Hotel breakfast rooms, canteens and sandwich shops ask us for a countertop conveyor toaster that one cook can feed without waiting.
We have no such machine in our range and need a design that we can build ourselves.

1. Volume: 1,500 a year.
2. Food: two slices side by side, each up to 100 mm wide, 110 mm long and 20 mm thick. The entry must be at least 45 mm high.
3. Rate: at least 12 slices a minute at 240 V, browned on both sides in one pass.
4. Use: the machine stands with its back to a wall. The cook loads and collects at the front, and finished toast waits there without falling off.
5. Space: at most 500 mm wide, 850 mm deep with everything that stands out behind, and 510 mm high.
6. Mass: at most 32 kg, for two people to lift.
7. Supply: 208 to 240 V single phase from a NEMA 6-30 receptacle, at most 24 A steady.
8. Control: at least a dozen stored programs with a key each. New ones are loaded from a USB stick.
9. Rough use: a cook leans with 150 N on either side of the feed area, near its front, and presses with 100 N on the open conveyor. Nothing may bend or tip. No finger may be drawn in at the conveyor's front end.
10. Heat: outer panels at most 65 °C at full power in a 25 °C kitchen. Overheat protection must work without the electronics and be reset by hand.
11. Cleaning: crumbs, the toast's path and any air filters are reached daily by hand, without tools.

We have laser cutting, punching, folding, welding, turning, milling and wire forming in house. Outside we can call on foundries, moulders, platers and coaters, die cutters, circuit-board assemblers and the usual catalogue suppliers of electrical and transmission parts.

The designer's answer:

**What the bread asks for**

Two slices abreast at 12 a minute means six rows a minute. At 120 mm a row, the belt must run at 0.72 m/min. A 35 g slice takes about 16 kJ: 9 kJ to boil off 4 g of water, and the rest to heat it. Twelve a minute therefore need 3.2 kW in the bread. If a quarter of the heat is lost, the heaters must give 4.3 kW.

I use two sheathed heaters of 2,150 W, one above the food and one between the belt's runs. Each has 1.52 m of heated 8 mm tube, or 382 cm², so its surface load is 5.6 W/cm². I estimate the sheath at 800 °C, which calls for alloy 800, rated 870 °C. Using the whole 24 A would mean 2,880 W each. By the fourth-root law the sheath would then reach 1,073 K × (2,880/2,150)^0.25 = 1,154 K, or 881 °C, which is too hot.

**Bringing toast back to the front**

A straight-through machine would deliver at the wall. Here one wire belt carries the bread rearward, and the toast tips over its rear end on to a chute that returns it under the belt. No second drive is needed.

The chute slopes at 18°. At 25° it would slide more surely, but over the same 398 mm run it would add 56 mm and make the toaster 513 mm high, over the limit. At 18° toast slides only while friction stays below tan 18° = 0.32. So the chute is 1.5 mm aluminium, hard anodised and given a non-stick coat. Its back is rolled to a 160 mm radius, which sweeps the foot of a falling slice forward. The coat ends 90 mm below the top edge, measured along the sheet, because that edge may get too hot for it. The bare sheet above slopes at 46° or more, so toast slides there while friction stays below tan 46° = 1.04. A slight rise and a 22.5 mm lip hold the toast at the front.

**Where the electrics go**

The wedge of space under the chute is tall enough for the electrical units at its rear. But it lies open to crumbs and damp cloths whenever the chute is out, so mains parts there would need a sealed box of their own. So the electrics stand beside the chamber, in a left bay 126 mm wide behind the keypad. The right bay is only 44 mm wide, and the whole is 448 mm wide.

Two 10 mm layers of glass-fibre felt and a sheet shield separate the left bay from the chamber. Two 92 mm fans draw filtered air through its floor. The air leaves by the rear slope, which stays open when the back stands against a wall, by louvres in the feed deck and by slots in the right bay's floor.

**A belt that runs hot**

The belt has a 12.7 mm pitch and is 230 mm wide. It runs on eight-tooth wheels, so one turn moves it 101.6 mm. A 10 rpm gearmotor gives 1.02 m/min, and the controller slows it for darker toast. Dragging 10 N of food and 6 N of belt at a friction of 0.5 takes 16 × 0.5 × 0.0166 = 0.13 N·m. The motor gives 2 N·m.

A motor set directly on the drive shaft would take heat from bushes that I estimate at over 300 °C. A roller chain puts it 114 mm lower, in the cooling air. The bushes are graphite-plugged bronze, which runs dry. The front bearings slide by 8 mm to tension the belt.

Two 7 mm wires carry the upper run. When the hot belt sags, the edges of its return run lie on the ledges that also guide the crumb tray.

**A deck that cooks lean on**

The belt's front shaft lies 193 mm ahead of the entry, which leaves an open loading area. The chamber walls run forward as one 1.5 mm sheet each and carry that shaft. Hollow arms cover them. The front nose belongs to the crumb tray, and its top rests on a tongue at the end of each wall. Without the tongues, a lean would hang on the tray's 1 mm floor.

With 150 N on the nose, the wall's root sees 150 × 211 / 2,400 = 13 MPa. The nose's low middle ends 2 to 9 mm from the belt over its whole adjustment, which keeps fingers out when the belt runs in reverse.

**Making 1,500 a year**

This volume doesn't pay for press tools. Nearly all sheet is 304 stainless, laser-cut and folded: 1 mm for skins, to save mass, and 1.5 mm for the chassis. This asks for one thickness a piece, inside radii of about one thickness, and reliefs at the bend ends. The arms go to the turret punch, which forms their louvres. Shafts and belt wheels are turned from 303. Felt and foam are cut on steel-rule dies.

Belt, chain, bushes, motor, heaters, fans, relays, contactor, supply, display and keypad are bought. A 20-key film covers the programs, and a capped USB port loads them. A capillary cut-out feels the heat shield and opens both heater lines at 180 °C, without the controller. Its reset button is at the back.

**Order of assembly**

1. Rivet the left wall to its column, roof and base, and add its ledge.
2. Fit the shafts with their wheels, and the rods with the guides. Close the frame with the right wall.
3. Fit legs, roof and right-wall insulation, bearings, heaters and light sensor. Thread and close the belt.
4. Fit motor and chain, then the left insulation and its shield.
5. Fit cut-out, display, controller, keypad, fans and the plate of electrical units.
6. Fit arms, side panels, cover and rear panel. Slide in filters, chute and tray.

**Check against the brief**

- **Volume:** the sheet-metal pieces need no press tools beyond a louvre punch. Whether our shop has the hours for 1,500 a year isn't shown and is to be worked out.
- **Food:** met at the entry, which is 240 mm wide and 50 mm high. The fall and return of every size are to be tested.
- **Rate:** the belt can carry 16.9 slices a minute. Browning at 12 is to be tested. At 208 V the heaters give 3.2 kW, and I expect about nine.
- **Front use:** met by the layout for the first two slices. A slice on top of one 20 mm thick lies almost level with the lip, so how much toast can wait is to be tested. The slide depends on a clean coat.
- **Space:** met. It is 448 mm wide, 752 mm deep to the end of the cord gland, which leaves 98 mm for the cord's bend, and 457 mm high, or 465 mm with the legs screwed out. The limits are 500, 850 and 510 mm. Bent to an inside radius of six times its diameter, the 11 mm cord takes 77 mm.
- **Mass:** about 28 kg by estimate, to be weighed.
- **Supply:** met. 4,300 / 240 = 17.9 A, plus about 0.1 A for the 24 V supply, makes 18 A of the 24 A allowed.
- **Control:** 20 keys and the port are there. The programs are to be tested.
- **Leaning:** the walls are strong enough by calculation: even three times their 13 MPa, at a hole or corner, is 39 MPa against a yield of 205 MPa. The 1 mm sheet beside them is to be tested, and so is tipping: 150 N acting 0.24 m ahead of the front feet needs the centre of mass at least 131 mm behind them.
- **Hand on the belt:** the worst place is at the entry, 39 mm behind a cross rod. There a hand right over one guide would give 5 mm wire 278 MPa, above the yield of annealed 304. So the guides are 7 mm wire, which sees 278 × (5/7)³ = 101 MPa and holds while it is cold. Hot wire yields sooner, so that is to be tested, and so are the belt's own wires. If these bend at the belt's edges, 69 mm outside the guides, more guides are needed. The 8 mm cross rods see more than the guides: with the hand where a guide crosses one, 100 × 91 × 183 / 274 / 50.3 = 121 MPa. That holds cold, but at 250 °C annealed 304 may yield at about 118 MPa. So the rods' temperature is to be worked out, and they must be thicker if they get that hot.
- **Fingers:** with the tray in, the gap at the nose is 9 mm at most, too narrow for a 12 mm test finger. The belt's own openings are 10.9 mm wide, so a fingertip that the belt carries along is to be tested. Missed with the tray out: the nose goes with it, and no switch stops the belt, so the toaster must be unplugged first. A switch that only the seated tray closes must cut the 24 V to motor and contactor coil, so that belt and heaters stop together; its place is to be worked out.
- **Panel heat:** expected to be missed. With one felt layer on roof and right wall, I estimate 44 to 56 °C with food on the belt, but 70 to 83 °C at full power with none, until standby. To bring the rise from 58 to 40 K, both carry two layers. That felt covers neither the chamber's back nor its front lip, so how to cool the rear panel and the strip above the entry is to be worked out. The second layer also narrows the right bay's air path from 32.5 to 22.5 mm, so whether the fans must move more air is to be worked out too. The chamber may run hotter, so the heater sheaths are to be measured against their 870 °C.
- **Overheat protection:** met in arrangement. The trip is to be tested. To reach the button, the toaster is drawn away from the wall.
- **Cleaning:** met. Tray and chute come out forward. The filters pull out to the left, so that side needs about 120 mm of room.

Other weak spots need measuring on the first sample, empty at full power. The chute's top edge may reach 300 °C, and its coat, which touches food, stands 290 °C for short times. Whether the coat's upper end, 90 mm lower, stays cool enough is to be measured. The light sensor may reach its 70 °C limit in a 35 °C room. The relays' junctions come within about 10 °C of theirs.

**Open points**

The model below still lacks two changes, and both hold up its release:
- tray switch
- cooler rear panel and strip above the entry

design.py (build123d, millimetres) builds the pieces and their assembly, and ends with product, the parts list, where each made piece names the folder of its shop programs. Its other words: bodies: what moves as one, the first standing still; joins: how the copies of a body hold; joints: a tree, each at 0 in the pose drawn; holds_by: the pair that keeps a setting, or hand, or load; loose: taken away before the rest moves; stops: copies that meet at the end of a range; couples: gears, screws, belts and cables; cables: drawn only; order: each copy with the way it comes from, and how far; show: about six seconds of the product at work; comes_out: pulls right out; carries: the load of its use; yearly: how many are made in a year; spec: the ratings, loads, sizes and flows of such a product. Part 1 of 2:

FILE: design.py
"""Conveyor toaster with one wire belt and keypad control."""
from itertools import groupby, pairwise
from math import copysign, cos, radians, sin, tan

from build123d import *


# Cabinet. x = 0 is the middle of the belt, y = 0 the back; a side is -1 on the left and 1 on the right.
SKIN, PLATE = 1, 1.5  # outer panels, chassis
SIDES = (-1, 1)
OUTER = {-1: -265, 1: 183}
HEIGHT, FLOOR, TOP_DEPTH = 457, 25, 437
LEAN, TOE = 15, 22  # the front's angle, and the radius at its foot
CHAMFER, KNEE = 30, 303  # the rear slope's angle, and the height where it begins
RIM, RETURN, FLANGE, CORNER = 12, 16, 18, 3  # folded edges, and the radius of corners that hands meet
CHAMBER, OPENING, HEADER = 137, 120, 146  # half widths
HEADER_DROP, TAB_Z, JAMB = 94, 357, 15  # beside the opening the dark walls stand back, and the columns' bright flanges show
COLUMN_TOP, COLUMN_LIP = 452, 26  # the side panels are screwed to this lip, under the cover
LEG_X, LEG_Y, FOOT = {-1: -222, 1: 159}, (-44, -478), 4
WALL_TOP, ROOF_Z, ROOF_FRONT, ROOF_GAP = 415, 392, -446, 14
BASE_Y, BASE_LENGTH = -180, 300
VENT, VENT_PITCH, VENT_UP, FLOOR_VENTS = (64, 7), (80, 20), 100, (154, -250)
BLANKET, ROOF_PAD = 10, (360, 264)
WALL_PAD_Z, WALL_PAD_INSET, WALL_PAD_WINDOW = (240, 413), 22, 76  # the window lets the air cool the drive bearing
PAD_STUDS = {"Roof-1": [(-100, 0), (100, 0)], "Right wall-1": [(y, 346) for y in (-410, -210, -80)]}
BAY_PAD_Y, BAY_PAD_Z = (-430, -190, -80), (279, 329, 413)  # an L that passes over the drive bearing
SHIELD_GAP, SHIELD_RIM, SHIELD_POSTS = 20.5, 17, [(-412, 338), (-210, 338), (-100, 385)]

# Feed deck and crumb tray
DECK, DECK_TOP, DECK_SLOPE, DECK_LIP = 173, 330, 9, 17
SEAM, NOSE, NOSE_BOTTOM, NOSE_R = -703, -727, 263, 16
TONGUE, TONGUE_DEPTH, TONGUE_R = 18, 30, 12  # each wall runs on past the seam, and the nose's top rests on it
SHELF_Z, SHELF = 308, 52  # the nose's low middle ends 2 to 9 from the belt, which keeps fingers out of the nip
LOUVRE_L, LOUVRE_W, LOUVRE_H = 26, 9, 3
LOUVRES = [(-517 - 32.5 * column, 314 - 12.7 * row) for column in range(6) for row in range(4)]
TRAY, TRAY_BACK, TRAY_SIDE, TRAY_LIP = 134, -150, 14, 8
LEDGE_Y, LEDGE_LENGTH, LEDGE_HEIGHT = -440, 492, 17
LEDGE, RAIL = 11, 32  # its legs, under the tray and under the belt's return run
RAMP, RAMP_DIP = 14, 20  # lead-ins for tray and belt

# Return chute
CHUTE, CHUTE_SLOPE, CHUTE_RISE, CHUTE_LIP = 133, 18, 7, 24
VALLEY, CHUTE_FRONT = (-447, 49), -570
CHUTE_BACK, CHUTE_LEAN, CHUTE_R = (-24, 272), 15, 160  # the wide curve sweeps the foot of a falling slice forward
SKIRT, SKIRT_ENDS, CHUTE_TILT = 26, (25, 315), 3  # tilted so far about its rear pins, the chute slides out
CHUTE_PINS = [(50, -19), (305, -13)]  # along the slope and under it

# Conveyor: a flat wire belt of 1/2 inch pitch, driven 1 : 1 by ANSI 25 chain; spans are in pitches. 10 rpm give 1.02 m/min.
BELT_PITCH, BELT_TEETH, BELT_SPAN = 12.7, 8, 40
BELT_WIRE, BELT_SPACE = 1.8, 46
CHAIN_PITCH, CHAIN_TEETH, CHAIN_SPAN = 6.35, 16, 18
CHAIN_ROLLER, CHAIN_X = 3.3, -153
BELT_R = BELT_PITCH / 2 / sin(radians(180 / BELT_TEETH))
CHAIN_R = CHAIN_PITCH / 2 / sin(radians(180 / CHAIN_TEETH))
SHAFT_Z, DRIVE_Y = 298, -146
IDLER_Y = DRIVE_Y - BELT_SPAN * BELT_PITCH
MOTOR_Z = SHAFT_Z - CHAIN_SPAN * CHAIN_PITCH
BELT_TOP = SHAFT_Z + BELT_R + BELT_WIRE / 2
SHAFT_D, JOURNAL_D, MOTOR_SHAFT = 12, 9.9, 9.98
SHOULDER, SHAFT_END, DRIVE_END = 136, 148, 167
FLAT_DEPTH, FLAT_LENGTH, BREAK = 1, 10, 0.5
WHEEL_X = (-109, 0, 109)  # the outer sprockets run just inside the belt's edges and keep it on track
SPROCKET_D, ROLLER_D, DISC, GAP_R, GAP_FLARE = 38, 31.4, 5, 1.5, 25
HUB_D, WHEEL_LENGTH, WHEEL_BORE, SET_Z = 24, 16, 12.1, 10.5
BUSH_BORE, BUSH_SEAT, BUSH_FIT = 10, 14, 0.03  # a stock flanged bush, r6 in H7
BUSH_COLLAR, BUSH_LENGTH = (22, 2), 10
BEARING_PLATE, BEARING_STUDS, TAKE_UP = 3, (-22, 22), 8
TIE_D, TIE_Y, TIE_THREAD, TIE_DRILL = 8, (-186, -500, -605), 9, 13
GUIDE_D, GUIDE_END, GUIDE_DIP, GUIDE_R = 7, 12, 20, 14
GUIDE_Y, GUIDE_RUN = (TIE_Y[0] + TIE_Y[-1]) / 2, TIE_Y[0] - TIE_Y[-1] + 2 * TIE_D
GUIDE_Z = BELT_TOP - BELT_WIRE - GUIDE_D / 2
TIE_Z = GUIDE_Z - (GUIDE_D + TIE_D) / 2

# Electrical bay, behind the control column: places on the wall are y and z
BAY_X, FAN_Y, FILTER, FILTER_DROP = -199, (-122, -402), 124, 10
DRAWER, DRAWER_BACK, DRAWER_EAR = 96, 56, 10  # the filter frame behind its face
HOLDER, HOLDER_FOOT, HOLDER_STUDS = (DRAWER + 4, FILTER / 2 - DRAWER_EAR + DRAWER_BACK, FILTER_DROP + SKIN), 14, (116, 80)
FAN, FAN_DEPTH, FAN_HOLES, FOAM, GLAND_Z = 92, 25, 82.5, 10, 241
GRILLE, GRILLE_SLOT, GRILLE_PITCH = (40, 68, 82, 86, 82, 68, 40), 9, 12
HEATER_Y, HEATER_Z = -310, (SHAFT_Z, 378)
HEATER_D, HEATER_PITCH, HEATER_STUDS, COLD_END = 8, 38, (-110, 110), 30
BRACKET, BRACKET_STUDS, MOTOR_PCD = (64, 64, 32.5), (84, 36), 35
RACK, RACK_AT = (178, 146, 20), (-320, 159)  # the equipment plate
UNITS = {"Terminal block-1": (-275, 213, 0, 60), "Contactor-1": (-362, 213, 0, 60), "Fuse holder-1": (-332, 161, 90, 50), "Fuse holder-2": (-308, 161, 90, 50),
         "Heater relay-1": (-262, 161, 90, 47.6), "Heater relay-2": (-378, 161, 90, 47.6), "Power supply-1": (-320, 107, 0, 96)}  # y, z, turn, hole pitch
CUT_OUT_AT, CUT_OUT_FLANGE = (-170, 170), 58  # x and z on the left wall's rear flange
PHIAL_AT, PHIAL, PHIAL_LUG = (HEATER_Y, 390), (6, 70), 12
PROBE_AT, EARTH_AT, BEAM_AT = (-160, 355), (-200, 70), (-570, 321)  # the earth stud lies under the chute, where the wall stays cool
SENSOR_STUDS, SENSOR_STEP, SENSOR_OUT = (-92, -72), -62, 20  # the sensor's bracket, from the beam and from the wall
SENSOR_STRIP, SENSOR_HOLE, SENSOR_HEAD = 13, 8.2, (12, 7)

# Control column: places are x and the distance down the front
KEYPAD, KEYPAD_DOWN, KEY_PITCH, KEYS_DOWN = (82, 138), 312, (21, 13), 341
SCREEN, SCREEN_DOWN = (73, 43), 268
LAMP_AT, USB_AT = (-232, 195), (-232, 159)
UPPER_LABEL, LOWER_LABEL, LABEL_AT = (66, 24), (86, 20), ((-212, 217), (-198, 392))
DUCT_X, DUCT_DOWN, GROMMET_DOWN, TAIL_DOWN = 158, 200, 160, 377
BOARD, BOARD_R, BOARD_T = (96, 100), 3, 1.6
BOARD_DOWN, BOARD_HOLES, BOARD_GAP = 338, (70, 72), 12
PLUG_PITCH, OTHER_PITCH = 2.5, {"supply": 3, "motor": 3.96, "probe": 2}  # JST XH headers; supply, motor and probe each have a series of their own
# pin 1 on the board, and the number of pins
PLUGS = {"display": (-24, 43, 8), "usb": (6, 43, 4), "beam": (22, 43, 3), "keypad": (-10, -43, 9),
         "supply": (-42, 22, 2), "motor": (-42, 11, 2), "relay 1": (-42, 0, 2), "relay 2": (-42, -11, 2),
         "fan 1": (-42, -22, 2), "fan 2": (-25, -43, 2), "lamp": (18, -43, 2), "probe": (39, 22, 2), "contactor": (39, -10, 2)}

# Terminals and seats of the bought units
EAR, RING, MOTOR_BORE, CORD_D, CHAIN_SET = 4, 0.8, 15, 11, -8
MOTOR_TAGS, CUT_OUT_TAGS = [(s * 12, 0, 78) for s in SIDES], [(s * 10, -26, z) for s in SIDES for z in (-6, -18)]
HEATER_PINS = [(s * 2.5 * HEATER_PITCH, 0, COLD_END + 12) for s in SIDES]
HEATER_RESTS = [(s * 2 * HEATER_PITCH, 0) for s in SIDES]
TERMINALS = {  # x, y and height; the first row, then the second
    "Terminal block": [(u, v, 18) for v in (-7, 7) for u in (-14, 0, 14)], "Fuse holder": [(u, 0, 18) for u in (-14, 14)],
    "Heater relay": [(u, v, 26) for u in (-21.5, 21.5) for v in (-14, 14)], "Contactor": [(u, v, 48) for u in (-17, 0, 17) for v in (-10, 10)],
    "Power supply": [(-35, v, 32) for v in (-12, 0, 12)] + [(35, v, 32) for v in (-6, 6)]}

# Holes for fixings
CLEAR_M4, PANEL_HOLE, CLEAR_M20, RIVET_HOLE, STUD_HOLE = 4.5, 5, 20.5, 4.2, 4
CLINCH_HOLE, STANDOFF_HOLE = {4: 5.4, 6: 8.7}, {3: 4.2, 4: 7.1, 5: 7.1}

X, Y, Z = Vector(1, 0, 0), Vector(0, 1, 0), Vector(0, 0, 1)
FLIP, RADIAL = Rot(0, 180, 0), Rot(0, 90, 0)
FRONT = Plane((0, -TOP_DEPTH, HEIGHT), x_dir=X, z_dir=(-Y).rotate(Axis.X, -LEAN))
BACK = Plane((0, 0, KNEE), x_dir=-X, z_dir=Y.rotate(Axis.X, CHAMFER))
SOFFIT = Plane((0, SEAM, NOSE_BOTTOM), x_dir=X, z_dir=(-Z).rotate(Axis.X, -DECK_SLOPE))
SLIDE = Plane((0, *VALLEY), x_dir=X, z_dir=Z.rotate(Axis.X, CHUTE_SLOPE))
COLLECTOR = Plane((0, *VALLEY), x_dir=X, z_dir=Z.rotate(Axis.X, -CHUTE_RISE))
CHAMFER_LENGTH = (HEIGHT - KNEE) / cos(radians(CHAMFER))


def front(z, inset=0):
    """(y, z) on the leaning front, or inset behind it."""
    return -TOP_DEPTH - (HEIGHT - z) * tan(radians(LEAN)) + inset / cos(radians(LEAN)), z


def back(z, inset=0):
    """(y, z) on the rear chamfer, or inset under it."""
    return (KNEE - z) * tan(radians(CHAMFER)) - inset / cos(radians(CHAMFER)), z


def soffit(y, inset=0):
    """(y, z) on the deck's sloping underside, or inset above it."""
    return y, NOSE_BOTTOM + (SEAM - y) * tan(radians(DECK_SLOPE)) + inset / cos(radians(DECK_SLOPE))


def arm_root(behind, above):
    """(y, z) where the deck's underside meets the front."""
    y = SEAM
    for _ in range(8):
        y = front(soffit(y, above)[1], behind)[0]
    return soffit(y, above)


def grid(width, height):
    return [(i * width / 2, j * height / 2) for i in SIDES for j in SIDES]


def on_wall(side, y, z, out=0):
    return Plane((side * (CHAMBER + PLATE + out), y, z), x_dir=Y * side, z_dir=X * side).location


def on_column(x, down, out=0):
    return FRONT.location * Pos(x, -down, out - SKIN)


def on_back(x, z):
    return Plane((x, 0, z), x_dir=-X, z_dir=Y).location


def on_shaft(x, y, z=SHAFT_Z):
    return Plane((x, y, z), x_dir=Z, z_dir=X).location


# Where the fixings go: (y, z) in the walls, places elsewhere
RIVET_IN = 11  # from the fold
COLUMN_RIVETS = [front(z, SKIN + RIVET_IN) for z in (402, 300, 205, 90)] + [(-480, FLOOR + RIVET_IN)]
BASE_RIVETS = [(BASE_Y + d, FLOOR + RIVET_IN) for d in (-130, 0, 130)]
ROOF_RIVETS = [(y, ROOF_Z + RIVET_IN) for y in (-100, -255, -410)]
LEDGE_STUDS = [(LEDGE_Y + d, NOSE_BOTTOM + 8) for d in (-185, 0, 185)]
RACK_FEET = (RACK[0] + 20, RACK[1] - 30)
RIVETS = COLUMN_RIVETS + ROOF_RIVETS
PINS = [tuple(SLIDE.from_local_coords((0, *p)))[1:] for p in CHUTE_PINS]
RESTS = [(HEATER_Y + u, z) for u, _ in HEATER_RESTS for z in HEATER_Z]
COLD_ENDS = [(HEATER_Y + u, z) for u, *_ in HEATER_PINS for z in HEATER_Z]
BEARINGS = [(y + d, SHAFT_Z) for y in (DRIVE_Y, IDLER_Y) for d in BEARING_STUDS]
STUDS = {"bearing": BEARINGS, "motor": [(DRIVE_Y + u, MOTOR_Z + v) for u, v in grid(*BRACKET_STUDS)],
         "rack": [(RACK_AT[0] + u, RACK_AT[1] + v) for u, v in grid(*RACK_FEET)], "heater": [(HEATER_Y + d, z) for z in HEATER_Z for d in HEATER_STUDS],
         "earth": [EARTH_AT], "sensor": [(BEAM_AT[0] + d, BEAM_AT[1]) for d in SENSOR_STUDS]}
WALL_STUDS = {-1: sum(STUDS.values(), []), 1: BEARINGS}
PADS = {"Roof-1": Pos(0, ROOF_RIVETS[1][0], ROOF_Z + PLATE) * Rot(0, 0, 90), "Right wall-1": on_wall(1, 0, 0)}
PAD_POSTS = {host: [place * Pos(p) for p in PAD_STUDS[host]] for host, place in PADS.items()}
ARM_SCREWS = [Plane((0, *soffit(y)), z_dir=SOFFIT.z_dir).location for y in (-535, -660)]
ARM_SCREW_X, EDGE_SCREW, WALL_SCREW = 151, 10, 11
FLOOR_SCREWS_Y, SIDE_SCREWS_Z, WALL_SCREWS_Z = (-260, -505), (50, 165, 278), (75, 240)
COVER_SCREWS = [BACK.location * Pos(-x, CHAMFER_LENGTH - 11) for x in (-220, -41, 138)]
CHAMFER_SCREWS = {s: [BACK.location * Pos(s * EDGE_SCREW - OUTER[s], CHAMFER_LENGTH - 35)] for s in SIDES}
TOP_SCREW_Y = front(COLUMN_TOP, SKIN)[0] + COLUMN_LIP - EDGE_SCREW
TOP_SCREWS = {s: [Pos(OUTER[s] - s * EDGE_SCREW, TOP_SCREW_Y, COLUMN_TOP)] for s in SIDES}
SIDE_SCREWS = {s: [on_back(OUTER[s] - s * EDGE_SCREW, z) for z in SIDE_SCREWS_Z] for s in SIDES}
WALL_SCREWS = {s: [on_back(s * (CHAMBER + WALL_SCREW), z) for z in WALL_SCREWS_Z] for s in SIDES}
DECK_SCREWS = {s: [Pos(s * ARM_SCREW_X, 0) * p for p in ARM_SCREWS] for s in SIDES}
REAR_SCREWS = [p for screws in (SIDE_SCREWS, WALL_SCREWS) for s in SIDES for p in screws[s]]
FLOOR_SCREWS = {s: [Pos(OUTER[s] - s * EDGE_SCREW, y, FLOOR) * FLIP for y in FLOOR_SCREWS_Y] for s in SIDES}
LEGS = {s: [Pos(LEG_X[s], y, FLOOR) for y in LEG_Y] for s in SIDES}
FANS = [Pos(BAY_X, y, FLOOR + PLATE) for y in FAN_Y]
FAN_POSTS = [fan * Pos(p) for fan in FANS for p in grid(FAN_HOLES, FAN_HOLES)]
DRAWERS = [Pos(BAY_X, y, FLOOR - FILTER_DROP) for y in FAN_Y]
HOLDERS = [Pos(BAY_X + DRAWER_BACK - HOLDER[1] / 2, y, FLOOR) * FLIP * Rot(0, 0, 90) for y in FAN_Y]
HOLDER_POSTS = [holder * Pos(p) for holder in HOLDERS for p in grid(*HOLDER_STUDS)]
SHIELD, PHIAL_PLACE = Plane.YZ.offset(-CHAMBER - PLATE - SHIELD_GAP - SKIN).location, on_wall(-1, *PHIAL_AT, SHIELD_GAP + SKIN)
CUT_OUT = on_back(*CUT_OUT_AT) * Pos(0, 0, -SKIN - PLATE)
BOARD_POSTS = [on_column(BAY_X + u, BOARD_DOWN + v) * FLIP for u, v in grid(*BOARD_HOLES)]
CONTROLLER = on_column(BAY_X, BOARD_DOWN, -BOARD_GAP) * FLIP
UNIT_AT = {name: on_wall(-1, y, z, RACK[2]) * Rot(0, 0, turn) for name, (y, z, turn, _) in UNITS.items()}
UNIT_SCREWS = [UNIT_AT[name] * Pos(s * unit[3] / 2, 0) for name, unit in UNITS.items() for s in SIDES]
RACK_PLACE, BRACKET_PLACE = on_wall(-1, *RACK_AT), on_wall(-1, DRIVE_Y, MOTOR_Z)
MOTOR = BRACKET_PLACE * Pos(0, 0, BRACKET[2])
MOTOR_SCREWS = PolarLocations(MOTOR_PCD / 2, 4, 45).locations
HEATERS = [on_wall(-1, HEATER_Y, z) for z in HEATER_Z]
SPROCKETS, ROLLERS = ([on_shaft(x - DISC / 2, y) for x in WHEEL_X] for y in (DRIVE_Y, IDLER_Y))
CHAIN_WHEELS = [on_shaft(CHAIN_X, DRIVE_Y, z) for z in (SHAFT_Z, MOTOR_Z)]


# Sheet-metal features
def strip(plane, points, t, radii=None):
    """Section of a bent strip: the metal lies left of the points; the inside radii are t unless given."""
    points = [Vector(p) for p in points]
    lefts = [Z.cross(b - a).normalized() for a, b in pairwise(points)]
    far = [p + (m + n) * (t / (1 + m.dot(n))) for p, m, n in zip(points, lefts[:1] + lefts, lefts + lefts[-1:])]
    bends = [(r, m.cross(n).Z > 0) for r, (m, n) in zip(radii or [t] * len(points), pairwise(lefts))]
    with BuildSketch(plane) as section:
        with BuildLine():
            FilletPolyline(points, radius=[r + t * left for r, left in bends])
            FilletPolyline(far, radius=[r + t * (not left) for r, left in bends])
            Line(points[0], far[0])
            Line(points[-1], far[-1])
        make_face()
    return section.sketch


def flange(a, b, out, up, t, leg, angle=90, relief=1.5):
    """Folds the edge from a to b, which faces out, toward up; a relief is cut at each end."""
    a, b, along = Vector(a), Vector(b), out.cross(up)
    plane = Plane(a if (b - a).dot(along) > 0 else b, x_dir=out, z_dir=along)
    root, length = 2 * t * tan(radians(angle / 2)) + t / 2, (b - a).length
    with Locations(plane.location * Pos(-root / 2, t / 2, length / 2)):
        Box(root, t, length + 2 * relief, mode=Mode.SUBTRACT)
    extrude(strip(plane, [(-root, 0), (0, 0), (X * leg).rotate(Axis.Z, angle)], t), length, dir=along)


def pierce(places, d):
    with Locations(*places):
        Cylinder(d / 2, 7, mode=Mode.SUBTRACT)


def round_corners(part, t, *points):
    """Rounds the corners of the sheet that lie nearest to the points."""
    corners = part.edges().filter_by(lambda edge: abs(edge.length - t) < 0.01)
    fillet([corners.sort_by_distance(point)[0] for point in points], CORNER)


def pan(width, length, t, leg):
    """A plate on z = 0 with its four edges folded up."""
    Box(width, length, t, align=(Align.CENTER, Align.CENTER, Align.MIN))
    for out, half, span in ((X, width / 2, length / 2), (Y, length / 2, width / 2)):
        along = Z.cross(out) * (span - 3 * t)
        for s in SIDES:
            flange(out * s * half - along, out * s * half + along, out * s, Z, t, leg, relief=3 * t)


def hat(width, length, depth, t=PLATE, foot=FLANGE + 1):
    """A bridge that stands on two feet on z = 0."""
    w = width / 2
    half = [(w + foot, t), (w, t), (w, depth)]
    extrude(strip(Plane.XZ, half + [(-u, v) for u, v in half[::-1]], t), length / 2, both=True)


def turned(*profile):
    """Revolves (r, z) points about z."""
    with BuildSketch(Plane.XZ) as section:
        Polygon(*profile, align=None)
    revolve(section.sketch, Axis.Z)


def post(d, z0, z1, places=((0, 0),), mode=Mode.ADD):
    with Locations(*places), Locations((0, 0, (z0 + z1) / 2)):
        Cylinder(d / 2, abs(z1 - z0), mode=mode)


def pad(width, length, r, z0, z1, places=((0, 0),), mode=Mode.ADD):
    with BuildSketch(Plane.XY.offset(z0)) as outline:
        with Locations(*places):
            RectangleRounded(width, length, r)
    extrude(outline.sketch, z1 - z0, mode=mode)


def hexagon(flats, z0, z1):
    with BuildSketch(Plane.XY.offset(z0)) as outline:
        RegularPolygon(flats / 2, 6, major_radius=False)
    extrude(outline.sketch, z1 - z0)

# Cabinet
def make_cover():
    left, right = OUTER.values()
    with BuildPart() as cover:
        section = [back(HEIGHT, SKIN), front(HEIGHT), tuple(FRONT.from_local_coords((0, -HEADER_DROP - 3)))[1:]]
        extrude(strip(Plane.YZ.offset(left), section, SKIN), right - left, dir=X)
        with BuildSketch(FRONT):  # a rim over each column, and the header between them
            with Locations(*[(s * (HEADER + 100), -RIM - 50) for s in SIDES]):
                RectangleRounded(200, 100, 4)
            with Locations((0, -HEADER_DROP - 5)):
                Rectangle(2 * OPENING, 10)
        extrude(amount=-SKIN, mode=Mode.SUBTRACT)
        ends = [FRONT.from_local_coords((s * OPENING, -HEADER_DROP)) for s in SIDES]
        flange(*ends, -FRONT.y_dir, -FRONT.z_dir, SKIN, 20, angle=90 + LEAN)  # hooks under the roof's lip
        rear = back(HEIGHT, SKIN)
        flange((left + 4, *rear), (right - 4, *rear), Y, -Z, SKIN, FLANGE, angle=90 - CHAMFER, relief=4)
        for s in SIDES:
            flange((OUTER[s], rear[0] - 3, HEIGHT), (OUTER[s], 4 - TOP_DEPTH, HEIGHT), X * s, -Z, SKIN, RIM)
        pierce(COVER_SCREWS, CLINCH_HOLE[4])
    return cover.part

def side_panel(side):
    """Screwed at the floor, down the back, at the top of the chamfer and at the top of the column."""
    top, bottom, nose, inward = HEIGHT - SKIN, FLOOR + PLATE, SKIN + PLATE, X * -side
    tab, step = COLUMN_TOP - PLATE, TOP_SCREW_Y + RETURN
    with BuildPart() as panel:
        with BuildSketch(Plane.YZ) as outline:
            Polygon((-SKIN, bottom), (-SKIN, KNEE - 3), back(top - SKIN, 2 * SKIN), (step, top - SKIN), (step, tab - SKIN),
                    front(tab - SKIN, nose), front(bottom, nose), align=None)
            fillet(outline.vertices().sort_by(Axis.X)[0], TOE - PLATE)
            fillet(outline.vertices().group_by(Axis.Y)[-1], 4)
        extrude(amount=SKIN, dir=inward)
        flange((0, *front(60, nose)), (0, *front(440, nose)), FRONT.z_dir, inward, SKIN, RETURN - 2)
        flange((0, -130, top), (0, step + 7, top), Z, inward, SKIN, RETURN)
        flange((0, TOP_SCREW_Y - EDGE_SCREW, tab), (0, TOP_SCREW_Y + EDGE_SCREW, tab), Z, inward, SKIN, RETURN)
        flange((0, -8, bottom), (0, -515, bottom), -Z, inward, SKIN, RETURN)
        flange((0, -SKIN, 35), (0, -SKIN, 292), Y, inward, SKIN, RETURN)
        flange((0, *back(320, SKIN)), (0, *back(437, SKIN)), BACK.z_dir, inward, SKIN, RETURN)
        screws = FLOOR_SCREWS[side] + SIDE_SCREWS[side] + CHAMFER_SCREWS[side] + TOP_SCREWS[side]
        pierce([Pos(side * SKIN - OUTER[side], 0) * p for p in screws], CLINCH_HOLE[4])
    return panel.part


def make_left_side():
    return side_panel(-1)


def make_right_side():
    return side_panel(1)


def make_rear_panel():
    left, right = OUTER.values()
    with BuildPart() as panel:
        extrude(strip(Plane.YZ.offset(left), [(0, FLOOR), (0, KNEE), back(HEIGHT - 0.5)], SKIN), right - left, dir=X)
        for s in SIDES:
            ends = [BACK.from_local_coords((-OUTER[s], v)) for v in (5, CHAMFER_LENGTH - 9)]
            flange(*ends, X * s, -BACK.z_dir, SKIN, RIM)
        with BuildSketch(BACK):  # outlets for the cooling air
            with Locations((-(left + right) / 2, VENT_UP)), GridLocations(*VENT_PITCH, 5, 5):
                SlotOverall(*VENT)
        extrude(amount=-SKIN, mode=Mode.SUBTRACT)
        pierce(COVER_SCREWS + REAR_SCREWS + CHAMFER_SCREWS[-1] + CHAMFER_SCREWS[1], PANEL_HOLE)
        pierce([on_back(*CUT_OUT_AT)], 22)  # for the reset button and its nut
        pierce([on_back(BAY_X, GLAND_Z)], CLEAR_M20)
    return panel.part


def column(side):
    """The face of a bay, which runs round the toe and on as its floor."""
    inner, outer = side * (CHAMBER + PLATE), OUTER[side] - side * SKIN
    with BuildPart() as part:
        section = [(TOP_SCREW_Y + EDGE_SCREW, COLUMN_TOP), front(COLUMN_TOP, SKIN), front(FLOOR, SKIN), (-SKIN, FLOOR)]
        extrude(strip(Plane.YZ.offset(inner), section, PLATE, [PLATE, TOE - PLATE]), abs(outer - inner), dir=X * side)
        flange((inner, *front(WALL_TOP - 3, SKIN)), (inner, *front(70, SKIN)), X * -side, -FRONT.z_dir, PLATE, FLANGE)
        flange((inner, -10, FLOOR), (inner, -505, FLOOR), X * -side, Z, PLATE, FLANGE)
        pierce([on_wall(side, *p) for p in COLUMN_RIVETS + BASE_RIVETS], RIVET_HOLE)
        pierce(LEGS[side], CLINCH_HOLE[6])
        pierce(FLOOR_SCREWS[side] + TOP_SCREWS[side], PANEL_HOLE)
        with BuildSketch(FRONT.offset(-SKIN)):
            with Locations((side * DUCT_X, -DUCT_DOWN)):  # air into the deck arm
                SlotOverall(44, 18, rotation=90)
            if side < 0:
                with Locations((BAY_X, -SCREEN_DOWN)):
                    RectangleRounded(SCREEN[0] + 1, SCREEN[1] + 1, 1)
                with Locations((BAY_X, -TAIL_DOWN)):  # for the keypad's tail
                    SlotOverall(28, 4)
        extrude(amount=-PLATE, mode=Mode.SUBTRACT)
        if side < 0:
            with BuildSketch(Plane.XY.offset(FLOOR)):  # a grille under each fan keeps the foam from its rotor
                for k, length in enumerate(GRILLE, -(len(GRILLE) // 2)):
                    with Locations(*[(BAY_X, y + k * GRILLE_PITCH) for y in FAN_Y]):
                        SlotOverall(length, GRILLE_SLOT)
            extrude(amount=PLATE, mode=Mode.SUBTRACT)
            pierce(FAN_POSTS + HOLDER_POSTS, STUD_HOLE)
            pierce(BOARD_POSTS, STANDOFF_HOLE[3])
            pierce([on_column(*USB_AT)], CLEAR_M20)
            pierce([on_column(*LAMP_AT)], 12.2)
            pierce([on_column(-DUCT_X, GROMMET_DOWN)], 10)
        else:
            with BuildSketch(Plane.XY.offset(FLOOR)):  # lets the cooling air down through this bay
                with Locations(FLOOR_VENTS), GridLocations(1, VENT_PITCH[0], 1, 4):
                    SlotOverall(*VENT, rotation=90)
            extrude(amount=PLATE, mode=Mode.SUBTRACT)
    return part.part


def make_control_column():
    return column(-1)


def make_right_column():
    return column(1)


def wall(side):
    """A chamber wall; its front reaches out inside the deck arm and carries the idler and the nose."""
    out, end, top, lintel = X * side, SEAM + 3, DECK_TOP - SKIN, FRONT.from_local_coords((0, -HEADER_DROP)).Z
    with BuildPart() as part:
        with BuildSketch(Plane.YZ) as outline:
            Polygon((-SKIN, FLOOR), (-SKIN, KNEE - 5), back(WALL_TOP, 4), front(WALL_TOP, SKIN), front(lintel, SKIN), front(lintel, SKIN + JAMB),
                    front(top, SKIN + JAMB), (SEAM - TONGUE, top), (SEAM - TONGUE, top - TONGUE_DEPTH), (end, top - TONGUE_DEPTH),
                    soffit(end, SKIN), arm_root(SKIN, SKIN), front(FLOOR, SKIN), align=None)
            fillet(outline.vertices().group_by(Axis.X)[0], TONGUE_R)
            fillet(outline.vertices().group_by(Axis.Y)[0].sort_by(Axis.X)[0], TOE)
            with Locations((IDLER_Y, SHAFT_Z)):
                SlotCenterToCenter(TAKE_UP, BUSH_COLLAR[0] + 1, mode=Mode.SUBTRACT)
            with Locations((DRIVE_Y, SHAFT_Z)):  # centres the bush's collar, which sets the drive shaft square
                Circle(BUSH_COLLAR[0] / 2 + 0.15, mode=Mode.SUBTRACT)
            if side < 0:
                with Locations(*[(HEATER_Y, z) for z in HEATER_Z]):
                    SlotCenterToCenter(5 * HEATER_PITCH, HEATER_D + 3, mode=Mode.SUBTRACT)
            else:
                with Locations(*RESTS):  # the heaters' far ends slide here as they grow
                    SlotCenterToCenter(4, 5, mode=Mode.SUBTRACT)
            holes = [(RIVETS + BASE_RIVETS, RIVET_HOLE), (WALL_STUDS[side], STUD_HOLE), (PINS, STANDOFF_HOLE[5]), ([(y, TIE_Z) for y in TIE_Y] + LEDGE_STUDS, CLEAR_M4)]
            holes += ([([PROBE_AT], CLINCH_HOLE[6]), ([BEAM_AT], SENSOR_HOLE), (SHIELD_POSTS, STANDOFF_HOLE[4])] if side < 0 else
                      [(PAD_STUDS["Right wall-1"], STUD_HOLE)])
            for points, d in holes:
                with Locations(*points):
                    Circle(d / 2, mode=Mode.SUBTRACT)
        extrude(amount=PLATE, dir=out)
        for low, high, leg in ((55, 205, CUT_OUT_FLANGE), (215, 285, FLANGE)) if side < 0 else ((55, 285, FLANGE),):
            flange((0, -SKIN, low), (0, -SKIN, high), Y, out, PLATE, leg)
        if side < 0:
            pierce([Pos(CHAMBER, 0) * CUT_OUT], 10.2)
        flange((0, *soffit(-515, SKIN)), (0, *soffit(-685, SKIN)), SOFFIT.z_dir, out, PLATE, 22)
        pierce([Pos(-side * CHAMBER, 0) * p for p in WALL_SCREWS[side] + DECK_SCREWS[side]], CLINCH_HOLE[4])
    return part.part


def make_left_wall():
    return wall(-1)


def make_right_wall():
    return wall(1)


def make_roof():
    """Closes the chamber above and behind; the two tabs of its front lip hang below the header."""
    with BuildPart() as roof:
        rear = back(ROOF_Z, ROOF_GAP * cos(radians(CHAMFER)))
        section = [(ROOF_FRONT, TAB_Z), (ROOF_FRONT, ROOF_Z), rear, (-ROOF_GAP, KNEE), (-ROOF_GAP, CHUTE_BACK[1] - 14)]
        extrude(strip(Plane.YZ, section, PLATE), CHAMBER, both=True)
        with Locations((0, ROOF_FRONT, FRONT.from_local_coords((0, -HEADER_DROP)).Z + 2 * SKIN)):
            Box(2 * OPENING + 2, 10, 20, align=(Align.CENTER, Align.CENTER, Align.MAX), mode=Mode.SUBTRACT)
        for s in SIDES:
            flange((s * CHAMBER, rear[0] - 12, ROOF_Z), (s * CHAMBER, ROOF_FRONT + 12, ROOF_Z), X * s, Z, PLATE, FLANGE)
            pierce([on_wall(s, *p, -PLATE) for p in ROOF_RIVETS], RIVET_HOLE)
        pierce(PAD_POSTS["Roof-1"], STUD_HOLE)
    return roof.part


def blanket(corners, *holes):
    with BuildPart() as layer:
        with BuildSketch() as outline:
            Polygon(*corners, align=None)
            fillet(outline.vertices(), 5)
        extrude(amount=BLANKET)
        for points, d in holes:
            post(d, 0, BLANKET, points, Mode.SUBTRACT)
    return layer.part


def make_roof_insulation():
    with BuildPart() as layer:
        pad(*ROOF_PAD, 5, 0, BLANKET)
        post(5.5, 0, BLANKET, PAD_STUDS["Roof-1"], Mode.SUBTRACT)
    return layer.part


def wall_outline():
    """(y, z) round the blanket on the right wall, from the column's flange to the back."""
    (low, high), inset = WALL_PAD_Z, WALL_PAD_INSET
    return [front(low, inset), (-inset, low), (-inset, KNEE - inset * tan(radians(CHAMFER / 2))), back(high, inset), front(high, inset)]


def make_wall_insulation():  # shields the right side from the chamber's heat
    return blanket(wall_outline(), (PAD_STUDS["Right wall-1"], 5.5), (RESTS + LEDGE_STUDS[1:], 12), ([(DRIVE_Y, SHAFT_Z)], WALL_PAD_WINDOW))


def bay_outline(margin=0):
    """(y, z) round the blanket on the left wall, or a margin outside it."""
    (a, b, c), (low, step, high), m = BAY_PAD_Y, BAY_PAD_Z, margin
    return [(a - m, low - m), (b + m, low - m), (b + m, step - m), (c + m, step - m), (c + m, high + m), (a - m, high + m)]


def make_bay_insulation():  # two layers keep the chamber's heat out of the electrical bay
    return blanket(bay_outline(), (SHIELD_POSTS, 7), (COLD_ENDS + STUDS["heater"], 10), ([PROBE_AT], 12))


def make_heat_shield():  # covers that blanket; its rims stop short of the hot wall
    corners = [Vector(p) for p in bay_outline(3)]
    with BuildPart() as shield:
        with BuildSketch():
            Polygon(*corners, align=None)
        extrude(amount=SKIN)
        for a, b in pairwise(corners[3:] + corners[:2]):
            along = (b - a).normalized()
            flange(a + along * 3 * SKIN, b - along * 3 * SKIN, along.cross(Z), Z, SKIN, SHIELD_RIM, relief=3 * SKIN)
        pierce(COLD_ENDS + [PROBE_AT], HEATER_D + 6)
        pierce(SHIELD_POSTS, PANEL_HOLE)
        pierce([PHIAL_AT], STUD_HOLE)
    return shield.part


def make_base():
    with BuildPart() as base:
        pan(2 * CHAMBER, BASE_LENGTH, PLATE, FLANGE)
        pierce([on_wall(s, y - BASE_Y, z - FLOOR, -PLATE) for s in SIDES for y, z in BASE_RIVETS], RIVET_HOLE)
    return base.part


def make_ledge():
    """A channel: the crumb tray runs inside it, and the edge of the belt's return run on top."""
    with BuildPart() as ledge:
        section = [(RAIL, LEDGE_HEIGHT), (0, LEDGE_HEIGHT), (0, -PLATE), (LEDGE, -PLATE)]
        extrude(strip(Plane.XZ, section, PLATE), LEDGE_LENGTH / 2, both=True)
        for s in SIDES:
            for x0, x1, z in ((5, LEDGE, 0), (10, RAIL, LEDGE_HEIGHT)):
                flange((x0, s * LEDGE_LENGTH / 2, z), (x1, s * LEDGE_LENGTH / 2, z), Y * s, -Z, PLATE, RAMP, angle=RAMP_DIP)
        pierce([Pos(0, y - LEDGE_Y, z - NOSE_BOTTOM) * RADIAL for y, z in LEDGE_STUDS], STUD_HOLE)
    return ledge.part


def make_filter_holder():
    with BuildPart() as holder:
        hat(*HOLDER, SKIN, HOLDER_FOOT)
        pad(DRAWER - 16, FAN - 4, 5, 0, HOLDER[2], mode=Mode.SUBTRACT)
        pierce(grid(*HOLDER_STUDS), CLEAR_M4)
    return holder.part


def make_filter_frame():
    """A drawer, pulled out to the left by the ears of its face; the ears also stop it against the holder."""
    face, shoulder, half, leg = -FILTER / 2, DRAWER_EAR - FILTER / 2, DRAWER / 2, FILTER_DROP - 0.5
    with BuildPart() as frame:
        extrude(strip(Plane.XZ, [(face, leg), (face, 0), (shoulder, 0)], SKIN), FILTER / 2, both=True)
        with Locations((shoulder, 0)):
            Box(DRAWER_BACK - shoulder, DRAWER, SKIN, align=(Align.MIN, Align.CENTER, Align.MIN))
        for s in SIDES:
            flange((shoulder + 10, s * half), (DRAWER_BACK - 3, s * half), Y * s, Z, SKIN, leg, relief=3)
        flange((DRAWER_BACK, 3 - half), (DRAWER_BACK, half - 3), X, Z, SKIN, leg, relief=3)
        with BuildSketch():
            with GridLocations(1, 10, 1, 8):
                SlotOverall(FAN - 4, 7)
        extrude(amount=SKIN, mode=Mode.SUBTRACT)
        round_corners(frame, SKIN, *[(x, s * FILTER / 2, z) for s in SIDES for x, z in ((face, leg), (shoulder, 0))])
    return frame.part


def make_filter():  # open-cell foam at its free thickness; squeezed by 1 against the floor, it keeps its frame in
    with BuildPart() as foam:
        pad(FILTER / 2 + DRAWER_BACK - 4, DRAWER - 4, 3, 0, FOAM, [((DRAWER_BACK - FILTER / 2) / 2, 0)])
    return foam.part


def label(size):
    with BuildPart() as film:
        pad(*size, 1.5, 0, 0.25)
    return film.part


def make_upper_label():
    return label(UPPER_LABEL)


def make_lower_label():
    return label(LOWER_LABEL)


# Feed deck, crumb tray and chute
def arm(side, louvres):
    inward, gap, edge = X * -side, SKIN - 0.5, 2.5 * SKIN
    root_top, root_bottom, tip = front(DECK_TOP - edge, gap), arm_root(gap, edge), soffit(SEAM + 0.4, edge)
    with BuildPart() as part:
        with BuildSketch(Plane.YZ):
            Polygon(root_top, (SEAM, root_top[1]), tip, root_bottom, align=None)
        extrude(amount=SKIN, dir=inward)
        width = DECK - OPENING
        top = [(0, root_top[1]), (0, DECK_TOP), (width * inward.X, DECK_TOP), (width * inward.X, DECK_TOP - DECK_LIP)]
        extrude(strip(Plane.XZ.offset(-root_top[0]), top[::side], SKIN), root_top[0] - SEAM, dir=-Y)
        ends = [Vector(0, *p) + SOFFIT.z_dir * edge for p in (root_bottom, tip)]
        flange(*ends, SOFFIT.z_dir, inward, SKIN, DECK - CHAMBER - 3, relief=0)
        pierce([Pos(inward * (DECK - ARM_SCREW_X)) * p for p in ARM_SCREWS], PANEL_HOLE)
        pierce([Pos(width * inward.X, *BEAM_AT) * RADIAL], 7)  # for the light beam
        for depth, mode in ((SKIN, Mode.ADD), (0, Mode.SUBTRACT)) if louvres else ():  # pressed inward, open at the top
            with Locations(*[Plane((inward.X * depth, y, z), x_dir=Y * -side, z_dir=-Z) for y, z in louvres]):
                Wedge(LOUVRE_L, LOUVRE_H, LOUVRE_W, LOUVRE_H, 0, LOUVRE_L - LOUVRE_H, 0, align=(Align.CENTER, Align.MIN, Align.CENTER), mode=mode)
    return part.part


def make_left_arm(louvres=LOUVRES):
    return arm(-1, louvres)


def make_right_arm(louvres=LOUVRES):
    return arm(1, louvres)

def make_crumb_tray():
    """The tray's front is the deck's nose."""
    with BuildPart() as tray:
        section = [(SEAM, DECK_TOP), (NOSE, DECK_TOP), (NOSE, NOSE_BOTTOM), (SEAM, NOSE_BOTTOM)]
        extrude(strip(Plane.YZ, section, SKIN, [NOSE_R - SKIN] * 2), DECK, both=True)
        with Locations((0, SEAM, NOSE_BOTTOM)):
            Box(2 * TRAY, TRAY_BACK - SEAM, SKIN, align=(Align.CENTER, Align.MIN, Align.MIN))
        with Locations((0, SEAM, SHELF_Z)):
            Box(2 * OPENING, 60, 30, align=(Align.CENTER, Align.CENTER, Align.MIN), mode=Mode.SUBTRACT)
        flange((1.5 - OPENING, NOSE, SHELF_Z), (OPENING - 1.5, NOSE, SHELF_Z), Z, Y, SKIN, SHELF)
        for s in SIDES:
            flange((s * TRAY, SEAM + 8, NOSE_BOTTOM), (s * TRAY, TRAY_BACK - 3, NOSE_BOTTOM), X * s, Z, SKIN, TRAY_SIDE, relief=3)
        flange((3 - TRAY, TRAY_BACK, NOSE_BOTTOM), (TRAY - 3, TRAY_BACK, NOSE_BOTTOM), Y, Z, SKIN, TRAY_LIP, relief=3)
        round_corners(tray, SKIN, *[(s * TRAY, y, NOSE_BOTTOM + TRAY_SIDE) for s in SIDES for y in (SEAM + 8, TRAY_BACK)],
                      *[(s * OPENING, NOSE + SHELF, SHELF_Z) for s in SIDES])
    return tray.part


def make_nose_cap():
    with BuildPart() as cap:
        with BuildSketch() as outline:
            Rectangle(SEAM - NOSE - SKIN, DECK_TOP - NOSE_BOTTOM - 2 * SKIN, align=(Align.MAX, Align.MIN))
            fillet(outline.vertices().group_by(Axis.X)[0], NOSE_R - SKIN)
        extrude(amount=SKIN)
    return cap.part

def make_chute():
    (y0, z0), (y1, z1) = CHUTE_BACK, VALLEY
    corner = Vector(0, CHUTE_FRONT, z1 + (y1 - CHUTE_FRONT) * tan(radians(CHUTE_RISE)))
    lip = [tuple(p)[1:] for p in (corner, corner + COLLECTOR.z_dir * (CHUTE_LIP - PLATE))]
    slope, lean = tan(radians(CHUTE_SLOPE)), tan(radians(CHUTE_LEAN))
    drop = (z0 - z1 - (y0 - y1) * slope) / (1 - slope * lean)
    with BuildPart() as chute:
        section = [CHUTE_BACK, (y0 - drop * lean, z0 - drop), VALLEY, *lip]
        extrude(strip(Plane.YZ, section, PLATE, [CHUTE_R, PLATE, PLATE]), CHUTE, both=True)
        for s in SIDES:
            ends = [SLIDE.from_local_coords((s * CHUTE, v)) for v in SKIRT_ENDS]
            flange(*ends, X * s, -SLIDE.z_dir, PLATE, SKIRT)
        with BuildSketch(Plane(SLIDE.origin, x_dir=SLIDE.y_dir, z_dir=X)):
            with Locations(CHUTE_PINS[0]), Locations((0, -SKIRT / 2)):  # a notch drops 10 over the front pin
                SlotOverall(SKIRT + STANDOFF_HOLE[5], STANDOFF_HOLE[5] + 1.5, rotation=90)
            with Locations(CHUTE_PINS[1]), Locations((13, -0.5)):  # a fork round the rear pin keeps the chute from tipping
                SlotCenterToCenter(30, STANDOFF_HOLE[5] + 1)
        extrude(amount=CHUTE, both=True, mode=Mode.SUBTRACT)
        round_corners(chute, PLATE, *[(s * CHUTE, *p) for s in SIDES for p in (CHUTE_BACK, lip[1])])
    return chute.part


# Conveyor
def flats(driven):
    """x of each flat on a shaft, and the radius that is left there."""
    return [(x - DISC / 2 + SET_Z, SHAFT_D / 2 - FLAT_DEPTH) for x in WHEEL_X] + [(CHAIN_X + CHAIN_SET, BUSH_BORE / 2 - FLAT_DEPTH)] * driven


def shaft(left_end):
    r, j, c = SHAFT_D / 2, JOURNAL_D / 2, BREAK
    with BuildPart() as part:
        turned((0, -left_end), (j - c, -left_end), (j, c - left_end), (j, -SHOULDER), (r, -SHOULDER),
               (r, SHOULDER), (j, SHOULDER), (j, SHAFT_END - c), (j - c, SHAFT_END), (0, SHAFT_END))
        with Locations(*[(radius, 0, x) for x, radius in flats(left_end > SHAFT_END)]):
            Box(SHAFT_D, SHAFT_D, FLAT_LENGTH, align=(Align.MIN, Align.CENTER, Align.CENTER), mode=Mode.SUBTRACT)
    return part.part


def make_drive_shaft():
    return shaft(DRIVE_END)


def make_idler_shaft():
    return shaft(SHAFT_END)


def wheel(d):
    bore, hub = WHEEL_BORE / 2, HUB_D / 2
    turned((bore, 0), (d / 2, 0), (d / 2, DISC), (hub, DISC), (hub, WHEEL_LENGTH - BREAK), (hub - BREAK, WHEEL_LENGTH), (bore, WHEEL_LENGTH))
    post(5, 0, HUB_D, [Pos(0, 0, SET_Z) * RADIAL], Mode.SUBTRACT)  # M5 set screw


def make_belt_sprocket():
    with BuildPart() as sprocket:
        wheel(SPROCKET_D)
        with BuildSketch():
            with PolarLocations(ROLLER_D / 2 + GAP_R, BELT_TEETH):
                Circle(GAP_R)
                flank = [(Y * GAP_R + X * along).rotate(Axis.Z, GAP_FLARE) for along in (0, DISC)]
                Polygon(*flank, *[(p.X, -p.Y) for p in flank[::-1]], align=None)
        extrude(amount=DISC, mode=Mode.SUBTRACT)
    return sprocket.part


def make_idler_roller():
    with BuildPart() as roller:
        wheel(ROLLER_D)
    return roller.part


def make_bearing_plate():  # the front pair slide on their studs to tension the belt
    with BuildPart() as plate:
        with BuildSketch():
            RectangleRounded(68, 26, 4)
            Circle(BUSH_SEAT / 2, mode=Mode.SUBTRACT)
            with Locations(*[(d, 0) for d in BEARING_STUDS]):
                SlotCenterToCenter(TAKE_UP, CLEAR_M4, mode=Mode.SUBTRACT)
        extrude(amount=BEARING_PLATE)
    return plate.part


def make_tie_rod():  # tapped M4 at both ends
    with BuildPart() as rod:
        post(TIE_D, -CHAMBER, CHAMBER)
        for s in SIDES:
            post(4, s * CHAMBER, s * (CHAMBER - TIE_THREAD), mode=Mode.SUBTRACT)
            post(3.3, s * CHAMBER, s * (CHAMBER - TIE_DRILL), mode=Mode.SUBTRACT)
    return rod.part


def make_belt_guide():  # both ends dip, so the belt runs on either way
    tip = Vector(GUIDE_RUN / 2, 0) + (X * GUIDE_END).rotate(Axis.Z, -GUIDE_DIP)
    with BuildPart() as guide:
        with BuildLine() as path:
            FilletPolyline((-tip.X, tip.Y), (-GUIDE_RUN / 2, 0), (GUIDE_RUN / 2, 0), tip, radius=GUIDE_R)
        with BuildSketch(Plane(path.line @ 0, z_dir=path.line % 0)):
            Circle(GUIDE_D / 2)
        sweep(path=path.line)
    return guide.part


def make_motor_bracket():  # slides on its studs to tension the chain
    with BuildPart() as bracket:
        hat(*BRACKET)
        with BuildSketch():
            with Locations(*grid(*BRACKET_STUDS)):
                SlotCenterToCenter(TAKE_UP, CLEAR_M4, rotation=90)
        extrude(amount=PLATE, mode=Mode.SUBTRACT)
        pierce([Pos(0, 0, BRACKET[2]) * p for p in MOTOR_SCREWS], CLEAR_M4)
        pierce([(0, 0, BRACKET[2])], 25.3)
    return bracket.part


def make_equipment_plate():  # heat sink for the relays and heat shield for the supply
    with BuildPart() as plate:
        hat(*RACK)
        pierce(grid(*RACK_FEET), CLEAR_M4)
        pierce([RACK_PLACE.inverse() * p for p in UNIT_SCREWS], CLINCH_HOLE[4])
    return plate.part


def make_sensor_bracket():  # holds the beam sensor off the hot wall, in the deck arm's cooling air
    section = [(SENSOR_STUDS[0] - 7, 0), (SENSOR_STEP, 0), (SENSOR_STEP, SENSOR_OUT - PLATE), (SENSOR_HEAD[0], SENSOR_OUT - PLATE)]
    with BuildPart() as bracket:
        extrude(strip(Plane.XZ, section, PLATE), SENSOR_STRIP / 2, both=True)
        pierce([(d, 0) for d in SENSOR_STUDS], CLEAR_M4)
        pierce([(0, 0, SENSOR_OUT)], SENSOR_HOLE)
    return bracket.part


def make_controller():
    with BuildPart() as board:
        pad(*BOARD, BOARD_R, 0, BOARD_T)
        pierce(grid(*BOARD_HOLES), 3.2)
    return board.part


# Bought units
def loop(radius, teeth, pitch, span, wire, strands, section):
    """A closed belt or chain round wheels at x = 0 and x = span pitches: cross wires that the strands link."""
    length = span * pitch
    wires = [(k * pitch, s * radius) for k in range(span + 1) for s in SIDES]
    turn = [(Y * radius).rotate(Axis.Z, 360 * k / teeth) for k in range(1, teeth // 2)]
    with BuildPart() as part:
        for z in strands:
            with BuildSketch(Plane.XY.offset(z)), Locations((length / 2, 0)):
                SlotCenterToCenter(length, 2 * radius + section[0])
                SlotCenterToCenter(length, 2 * radius - section[0], mode=Mode.SUBTRACT)
            extrude(amount=section[1] / 2, both=True)
        post(wire, strands[0], strands[-1], wires + [(p.X, p.Y) for p in turn] + [(length - p.X, p.Y) for p in turn])
    return part.part


def make_belt():
    return loop(BELT_R, BELT_TEETH, BELT_PITCH, BELT_SPAN, BELT_WIRE, [BELT_SPACE * (k - 2.5) for k in range(6)], (BELT_WIRE - 0.3, BELT_WIRE))


def make_chain():
    return loop(CHAIN_R, CHAIN_TEETH, CHAIN_PITCH, CHAIN_SPAN, CHAIN_ROLLER, (-2.4, 2.4), (5.8, 1.6))


def make_chain_sprocket():
    with BuildPart() as sprocket:
        with BuildSketch():
            Circle(CHAIN_R + 1.4)
            with PolarLocations(CHAIN_R, CHAIN_TEETH):
                Circle(CHAIN_ROLLER / 2 + 0.02, mode=Mode.SUBTRACT)
        extrude(amount=1.4, both=True)
        post(22, 0, -13)
        post(BUSH_BORE, 2, -13, mode=Mode.SUBTRACT)
        post(5, 0, 12, [Pos(0, 0, CHAIN_SET) * RADIAL], Mode.SUBTRACT)
    return sprocket.part


def make_bush():  # runs dry
    bore, seat, (collar, t) = BUSH_BORE / 2, (BUSH_SEAT + BUSH_FIT) / 2, BUSH_COLLAR
    with BuildPart() as bush:
        turned((bore, -t), (collar / 2, -t), (collar / 2, 0), (seat, 0), (seat, BUSH_LENGTH - t - BREAK), (seat - BREAK, BUSH_LENGTH - t), (bore, BUSH_LENGTH - t))
    return bush.part


def make_gearmotor():
    with BuildPart() as motor:
        turned((0, -2), (12.5, -2), (12.5, 0), (21, 0), (21, 38), (18, 38), (18, 74), (0, 74))
        post(BUSH_BORE, -2, MOTOR_BORE, mode=Mode.SUBTRACT)
        post(4, 0, 9, MOTOR_SCREWS, Mode.SUBTRACT)
        post(3, -4, 0, MOTOR_TAGS)
    return motor.part


def make_motor_shaft():
    with BuildPart() as part:
        post(MOTOR_SHAFT, 2, MOTOR.position.X - CHAIN_X - MOTOR_BORE)
        with Locations((BUSH_BORE / 2 - FLAT_DEPTH, 0, -14)):
            Box(5, 10, 16, align=(Align.MIN, Align.CENTER, Align.MIN), mode=Mode.SUBTRACT)
    return part.part


def make_heater():  # six passes of sheathed element on a flange; two pins rest in the far wall
    near, far, xs = OPENING - CHAMBER - PLATE - 2, 2 - OPENING - CHAMBER - PLATE, [HEATER_PITCH * (k - 2.5) for k in range(6)]
    r = HEATER_PITCH / 2
    with BuildPart() as heater:
        with BuildLine(Plane.XZ) as path:
            for k, x in enumerate(xs):
                Line((x, COLD_END if k in (0, 5) else near - r), (x, far + r))
            for k, (a, b) in enumerate(pairwise(xs)):
                tip, root = (near, near - r) if k % 2 else (far, far + r)
                ThreePointArc((a, root), (a + r, tip), (b, root))
        with BuildSketch(Plane.XY.offset(COLD_END)), Locations((xs[0], 0)):
            Circle(HEATER_D / 2)
        sweep(path=path.wire())
        pad(236, 24, 3, 0, PLATE)
        pierce([(d, 0) for d in HEATER_STUDS], CLEAR_M4)
        post(4, -12, 0, HEATER_PINS)
        post(4, far, -2 * (CHAMBER + PLATE) - 5, HEATER_RESTS)
    return heater.part


def make_fan():
    with BuildPart() as fan:
        pad(FAN, FAN, 5, 0, FAN_DEPTH)
        post(FAN - 4, 0, FAN_DEPTH, mode=Mode.SUBTRACT)
        post(CLEAR_M4, 0, FAN_DEPTH, grid(FAN_HOLES, FAN_HOLES), Mode.SUBTRACT)
        post(34, 2, FAN_DEPTH)
        with Locations((0, 0, FAN_DEPTH - 1)):
            Box(FAN - 2, 5, 2)
            Box(5, FAN - 2, 2)
        with Locations((0, 0, 12)), PolarLocations(27, 7):
            Box(27, 18, 1, rotation=(45, 0, 0))
    return fan.part


def unit(name, length, width):
    """A case with screw terminals on top and a screw at each end."""
    ears, height = [(s * UNITS[name + "-1"][3] / 2, 0) for s in SIDES], TERMINALS[name][0][2]
    with BuildPart() as case:
        pad(length, width, 1, 0, height - 3)
        pad(16, 11, 5, EAR, height, [(x + copysign(3, x), y) for x, y in ears], Mode.SUBTRACT)
        post(CLEAR_M4, 0, EAR, ears, Mode.SUBTRACT)
        post(7, -3, 0, TERMINALS[name])
    return case.part


def make_terminal_block():
    return unit("Terminal block", 70, 26)


def make_fuse_holder():
    return unit("Fuse holder", 60, 16)


def make_heater_relay():
    return unit("Heater relay", 58, 45)


def make_power_supply():
    return unit("Power supply", 106, 40)


def make_contactor():
    return unit("Contactor", 70, 36)


def make_cut_out():  # its reset button stands out of the rear panel
    with BuildPart() as case:
        pad(40, 40, 3, -24, 0)
        post(10, 0, 9)
        post(6, 9, 13)
        with Locations(*CUT_OUT_TAGS):
            Box(6.3, 6, 0.8, align=(Align.CENTER, Align.MIN, Align.CENTER))
    return case.part


def make_phial():  # feels the heat shield: 110 to 150 C at full power, over 200 C without cooling air
    with BuildPart() as phial:
        pad(14, PHIAL_LUG + 8, 2, 0, PLATE, [(0, PHIAL_LUG / 2 - 4)])
        post(PHIAL[0], -PHIAL[1] / 2, PHIAL[1] / 2, [Pos(0, PHIAL_LUG, PHIAL[0] / 2 + 0.1) * RADIAL])
        post(CLEAR_M4, 0, PLATE, mode=Mode.SUBTRACT)
    return phial.part


def make_probe():
    with BuildPart() as probe:
        hexagon(10, 0, 6)
        post(6, -7, COLD_END)
        post(3, 0, -22)
    return probe.part


def make_beam_sensor():  # looks through holes in the wall and the arm; its cable leaves the head sideways
    with BuildPart() as sensor:
        post(8, -10, 0)
        post(SENSOR_HEAD[0], 0, SENSOR_HEAD[1])
    return sensor.part


def make_keypad():
    with BuildPart() as keypad:
        pad(*KEYPAD, 2, 0, 0.6)
        pad(*SCREEN, 1, 0, 1, [(0, KEYPAD_DOWN - SCREEN_DOWN)], Mode.SUBTRACT)
        pad(13, 10, 4, 0.6, 1.4, [Pos(0, KEYPAD_DOWN - KEYS_DOWN) * p for p in GridLocations(*KEY_PITCH, 4, 5).locations])
    return keypad.part


def make_display():
    with BuildPart() as display:
        pad(*SCREEN, 1, -PLATE, 0)
        pad(SCREEN[0] + 11, SCREEN[1] + 11, 1, -PLATE, -7)
    return display.part


def make_lamp():
    with BuildPart() as lamp:
        turned((0, -22), (6, -22), (6, 0), (8, 0), (8, 1.5), (6.5, 2), (6.5, 5), (0, 5))
        fillet(lamp.edges().filter_by(GeomType.CIRCLE).sort_by(Axis.Z)[-1], 2.5)
    return lamp.part
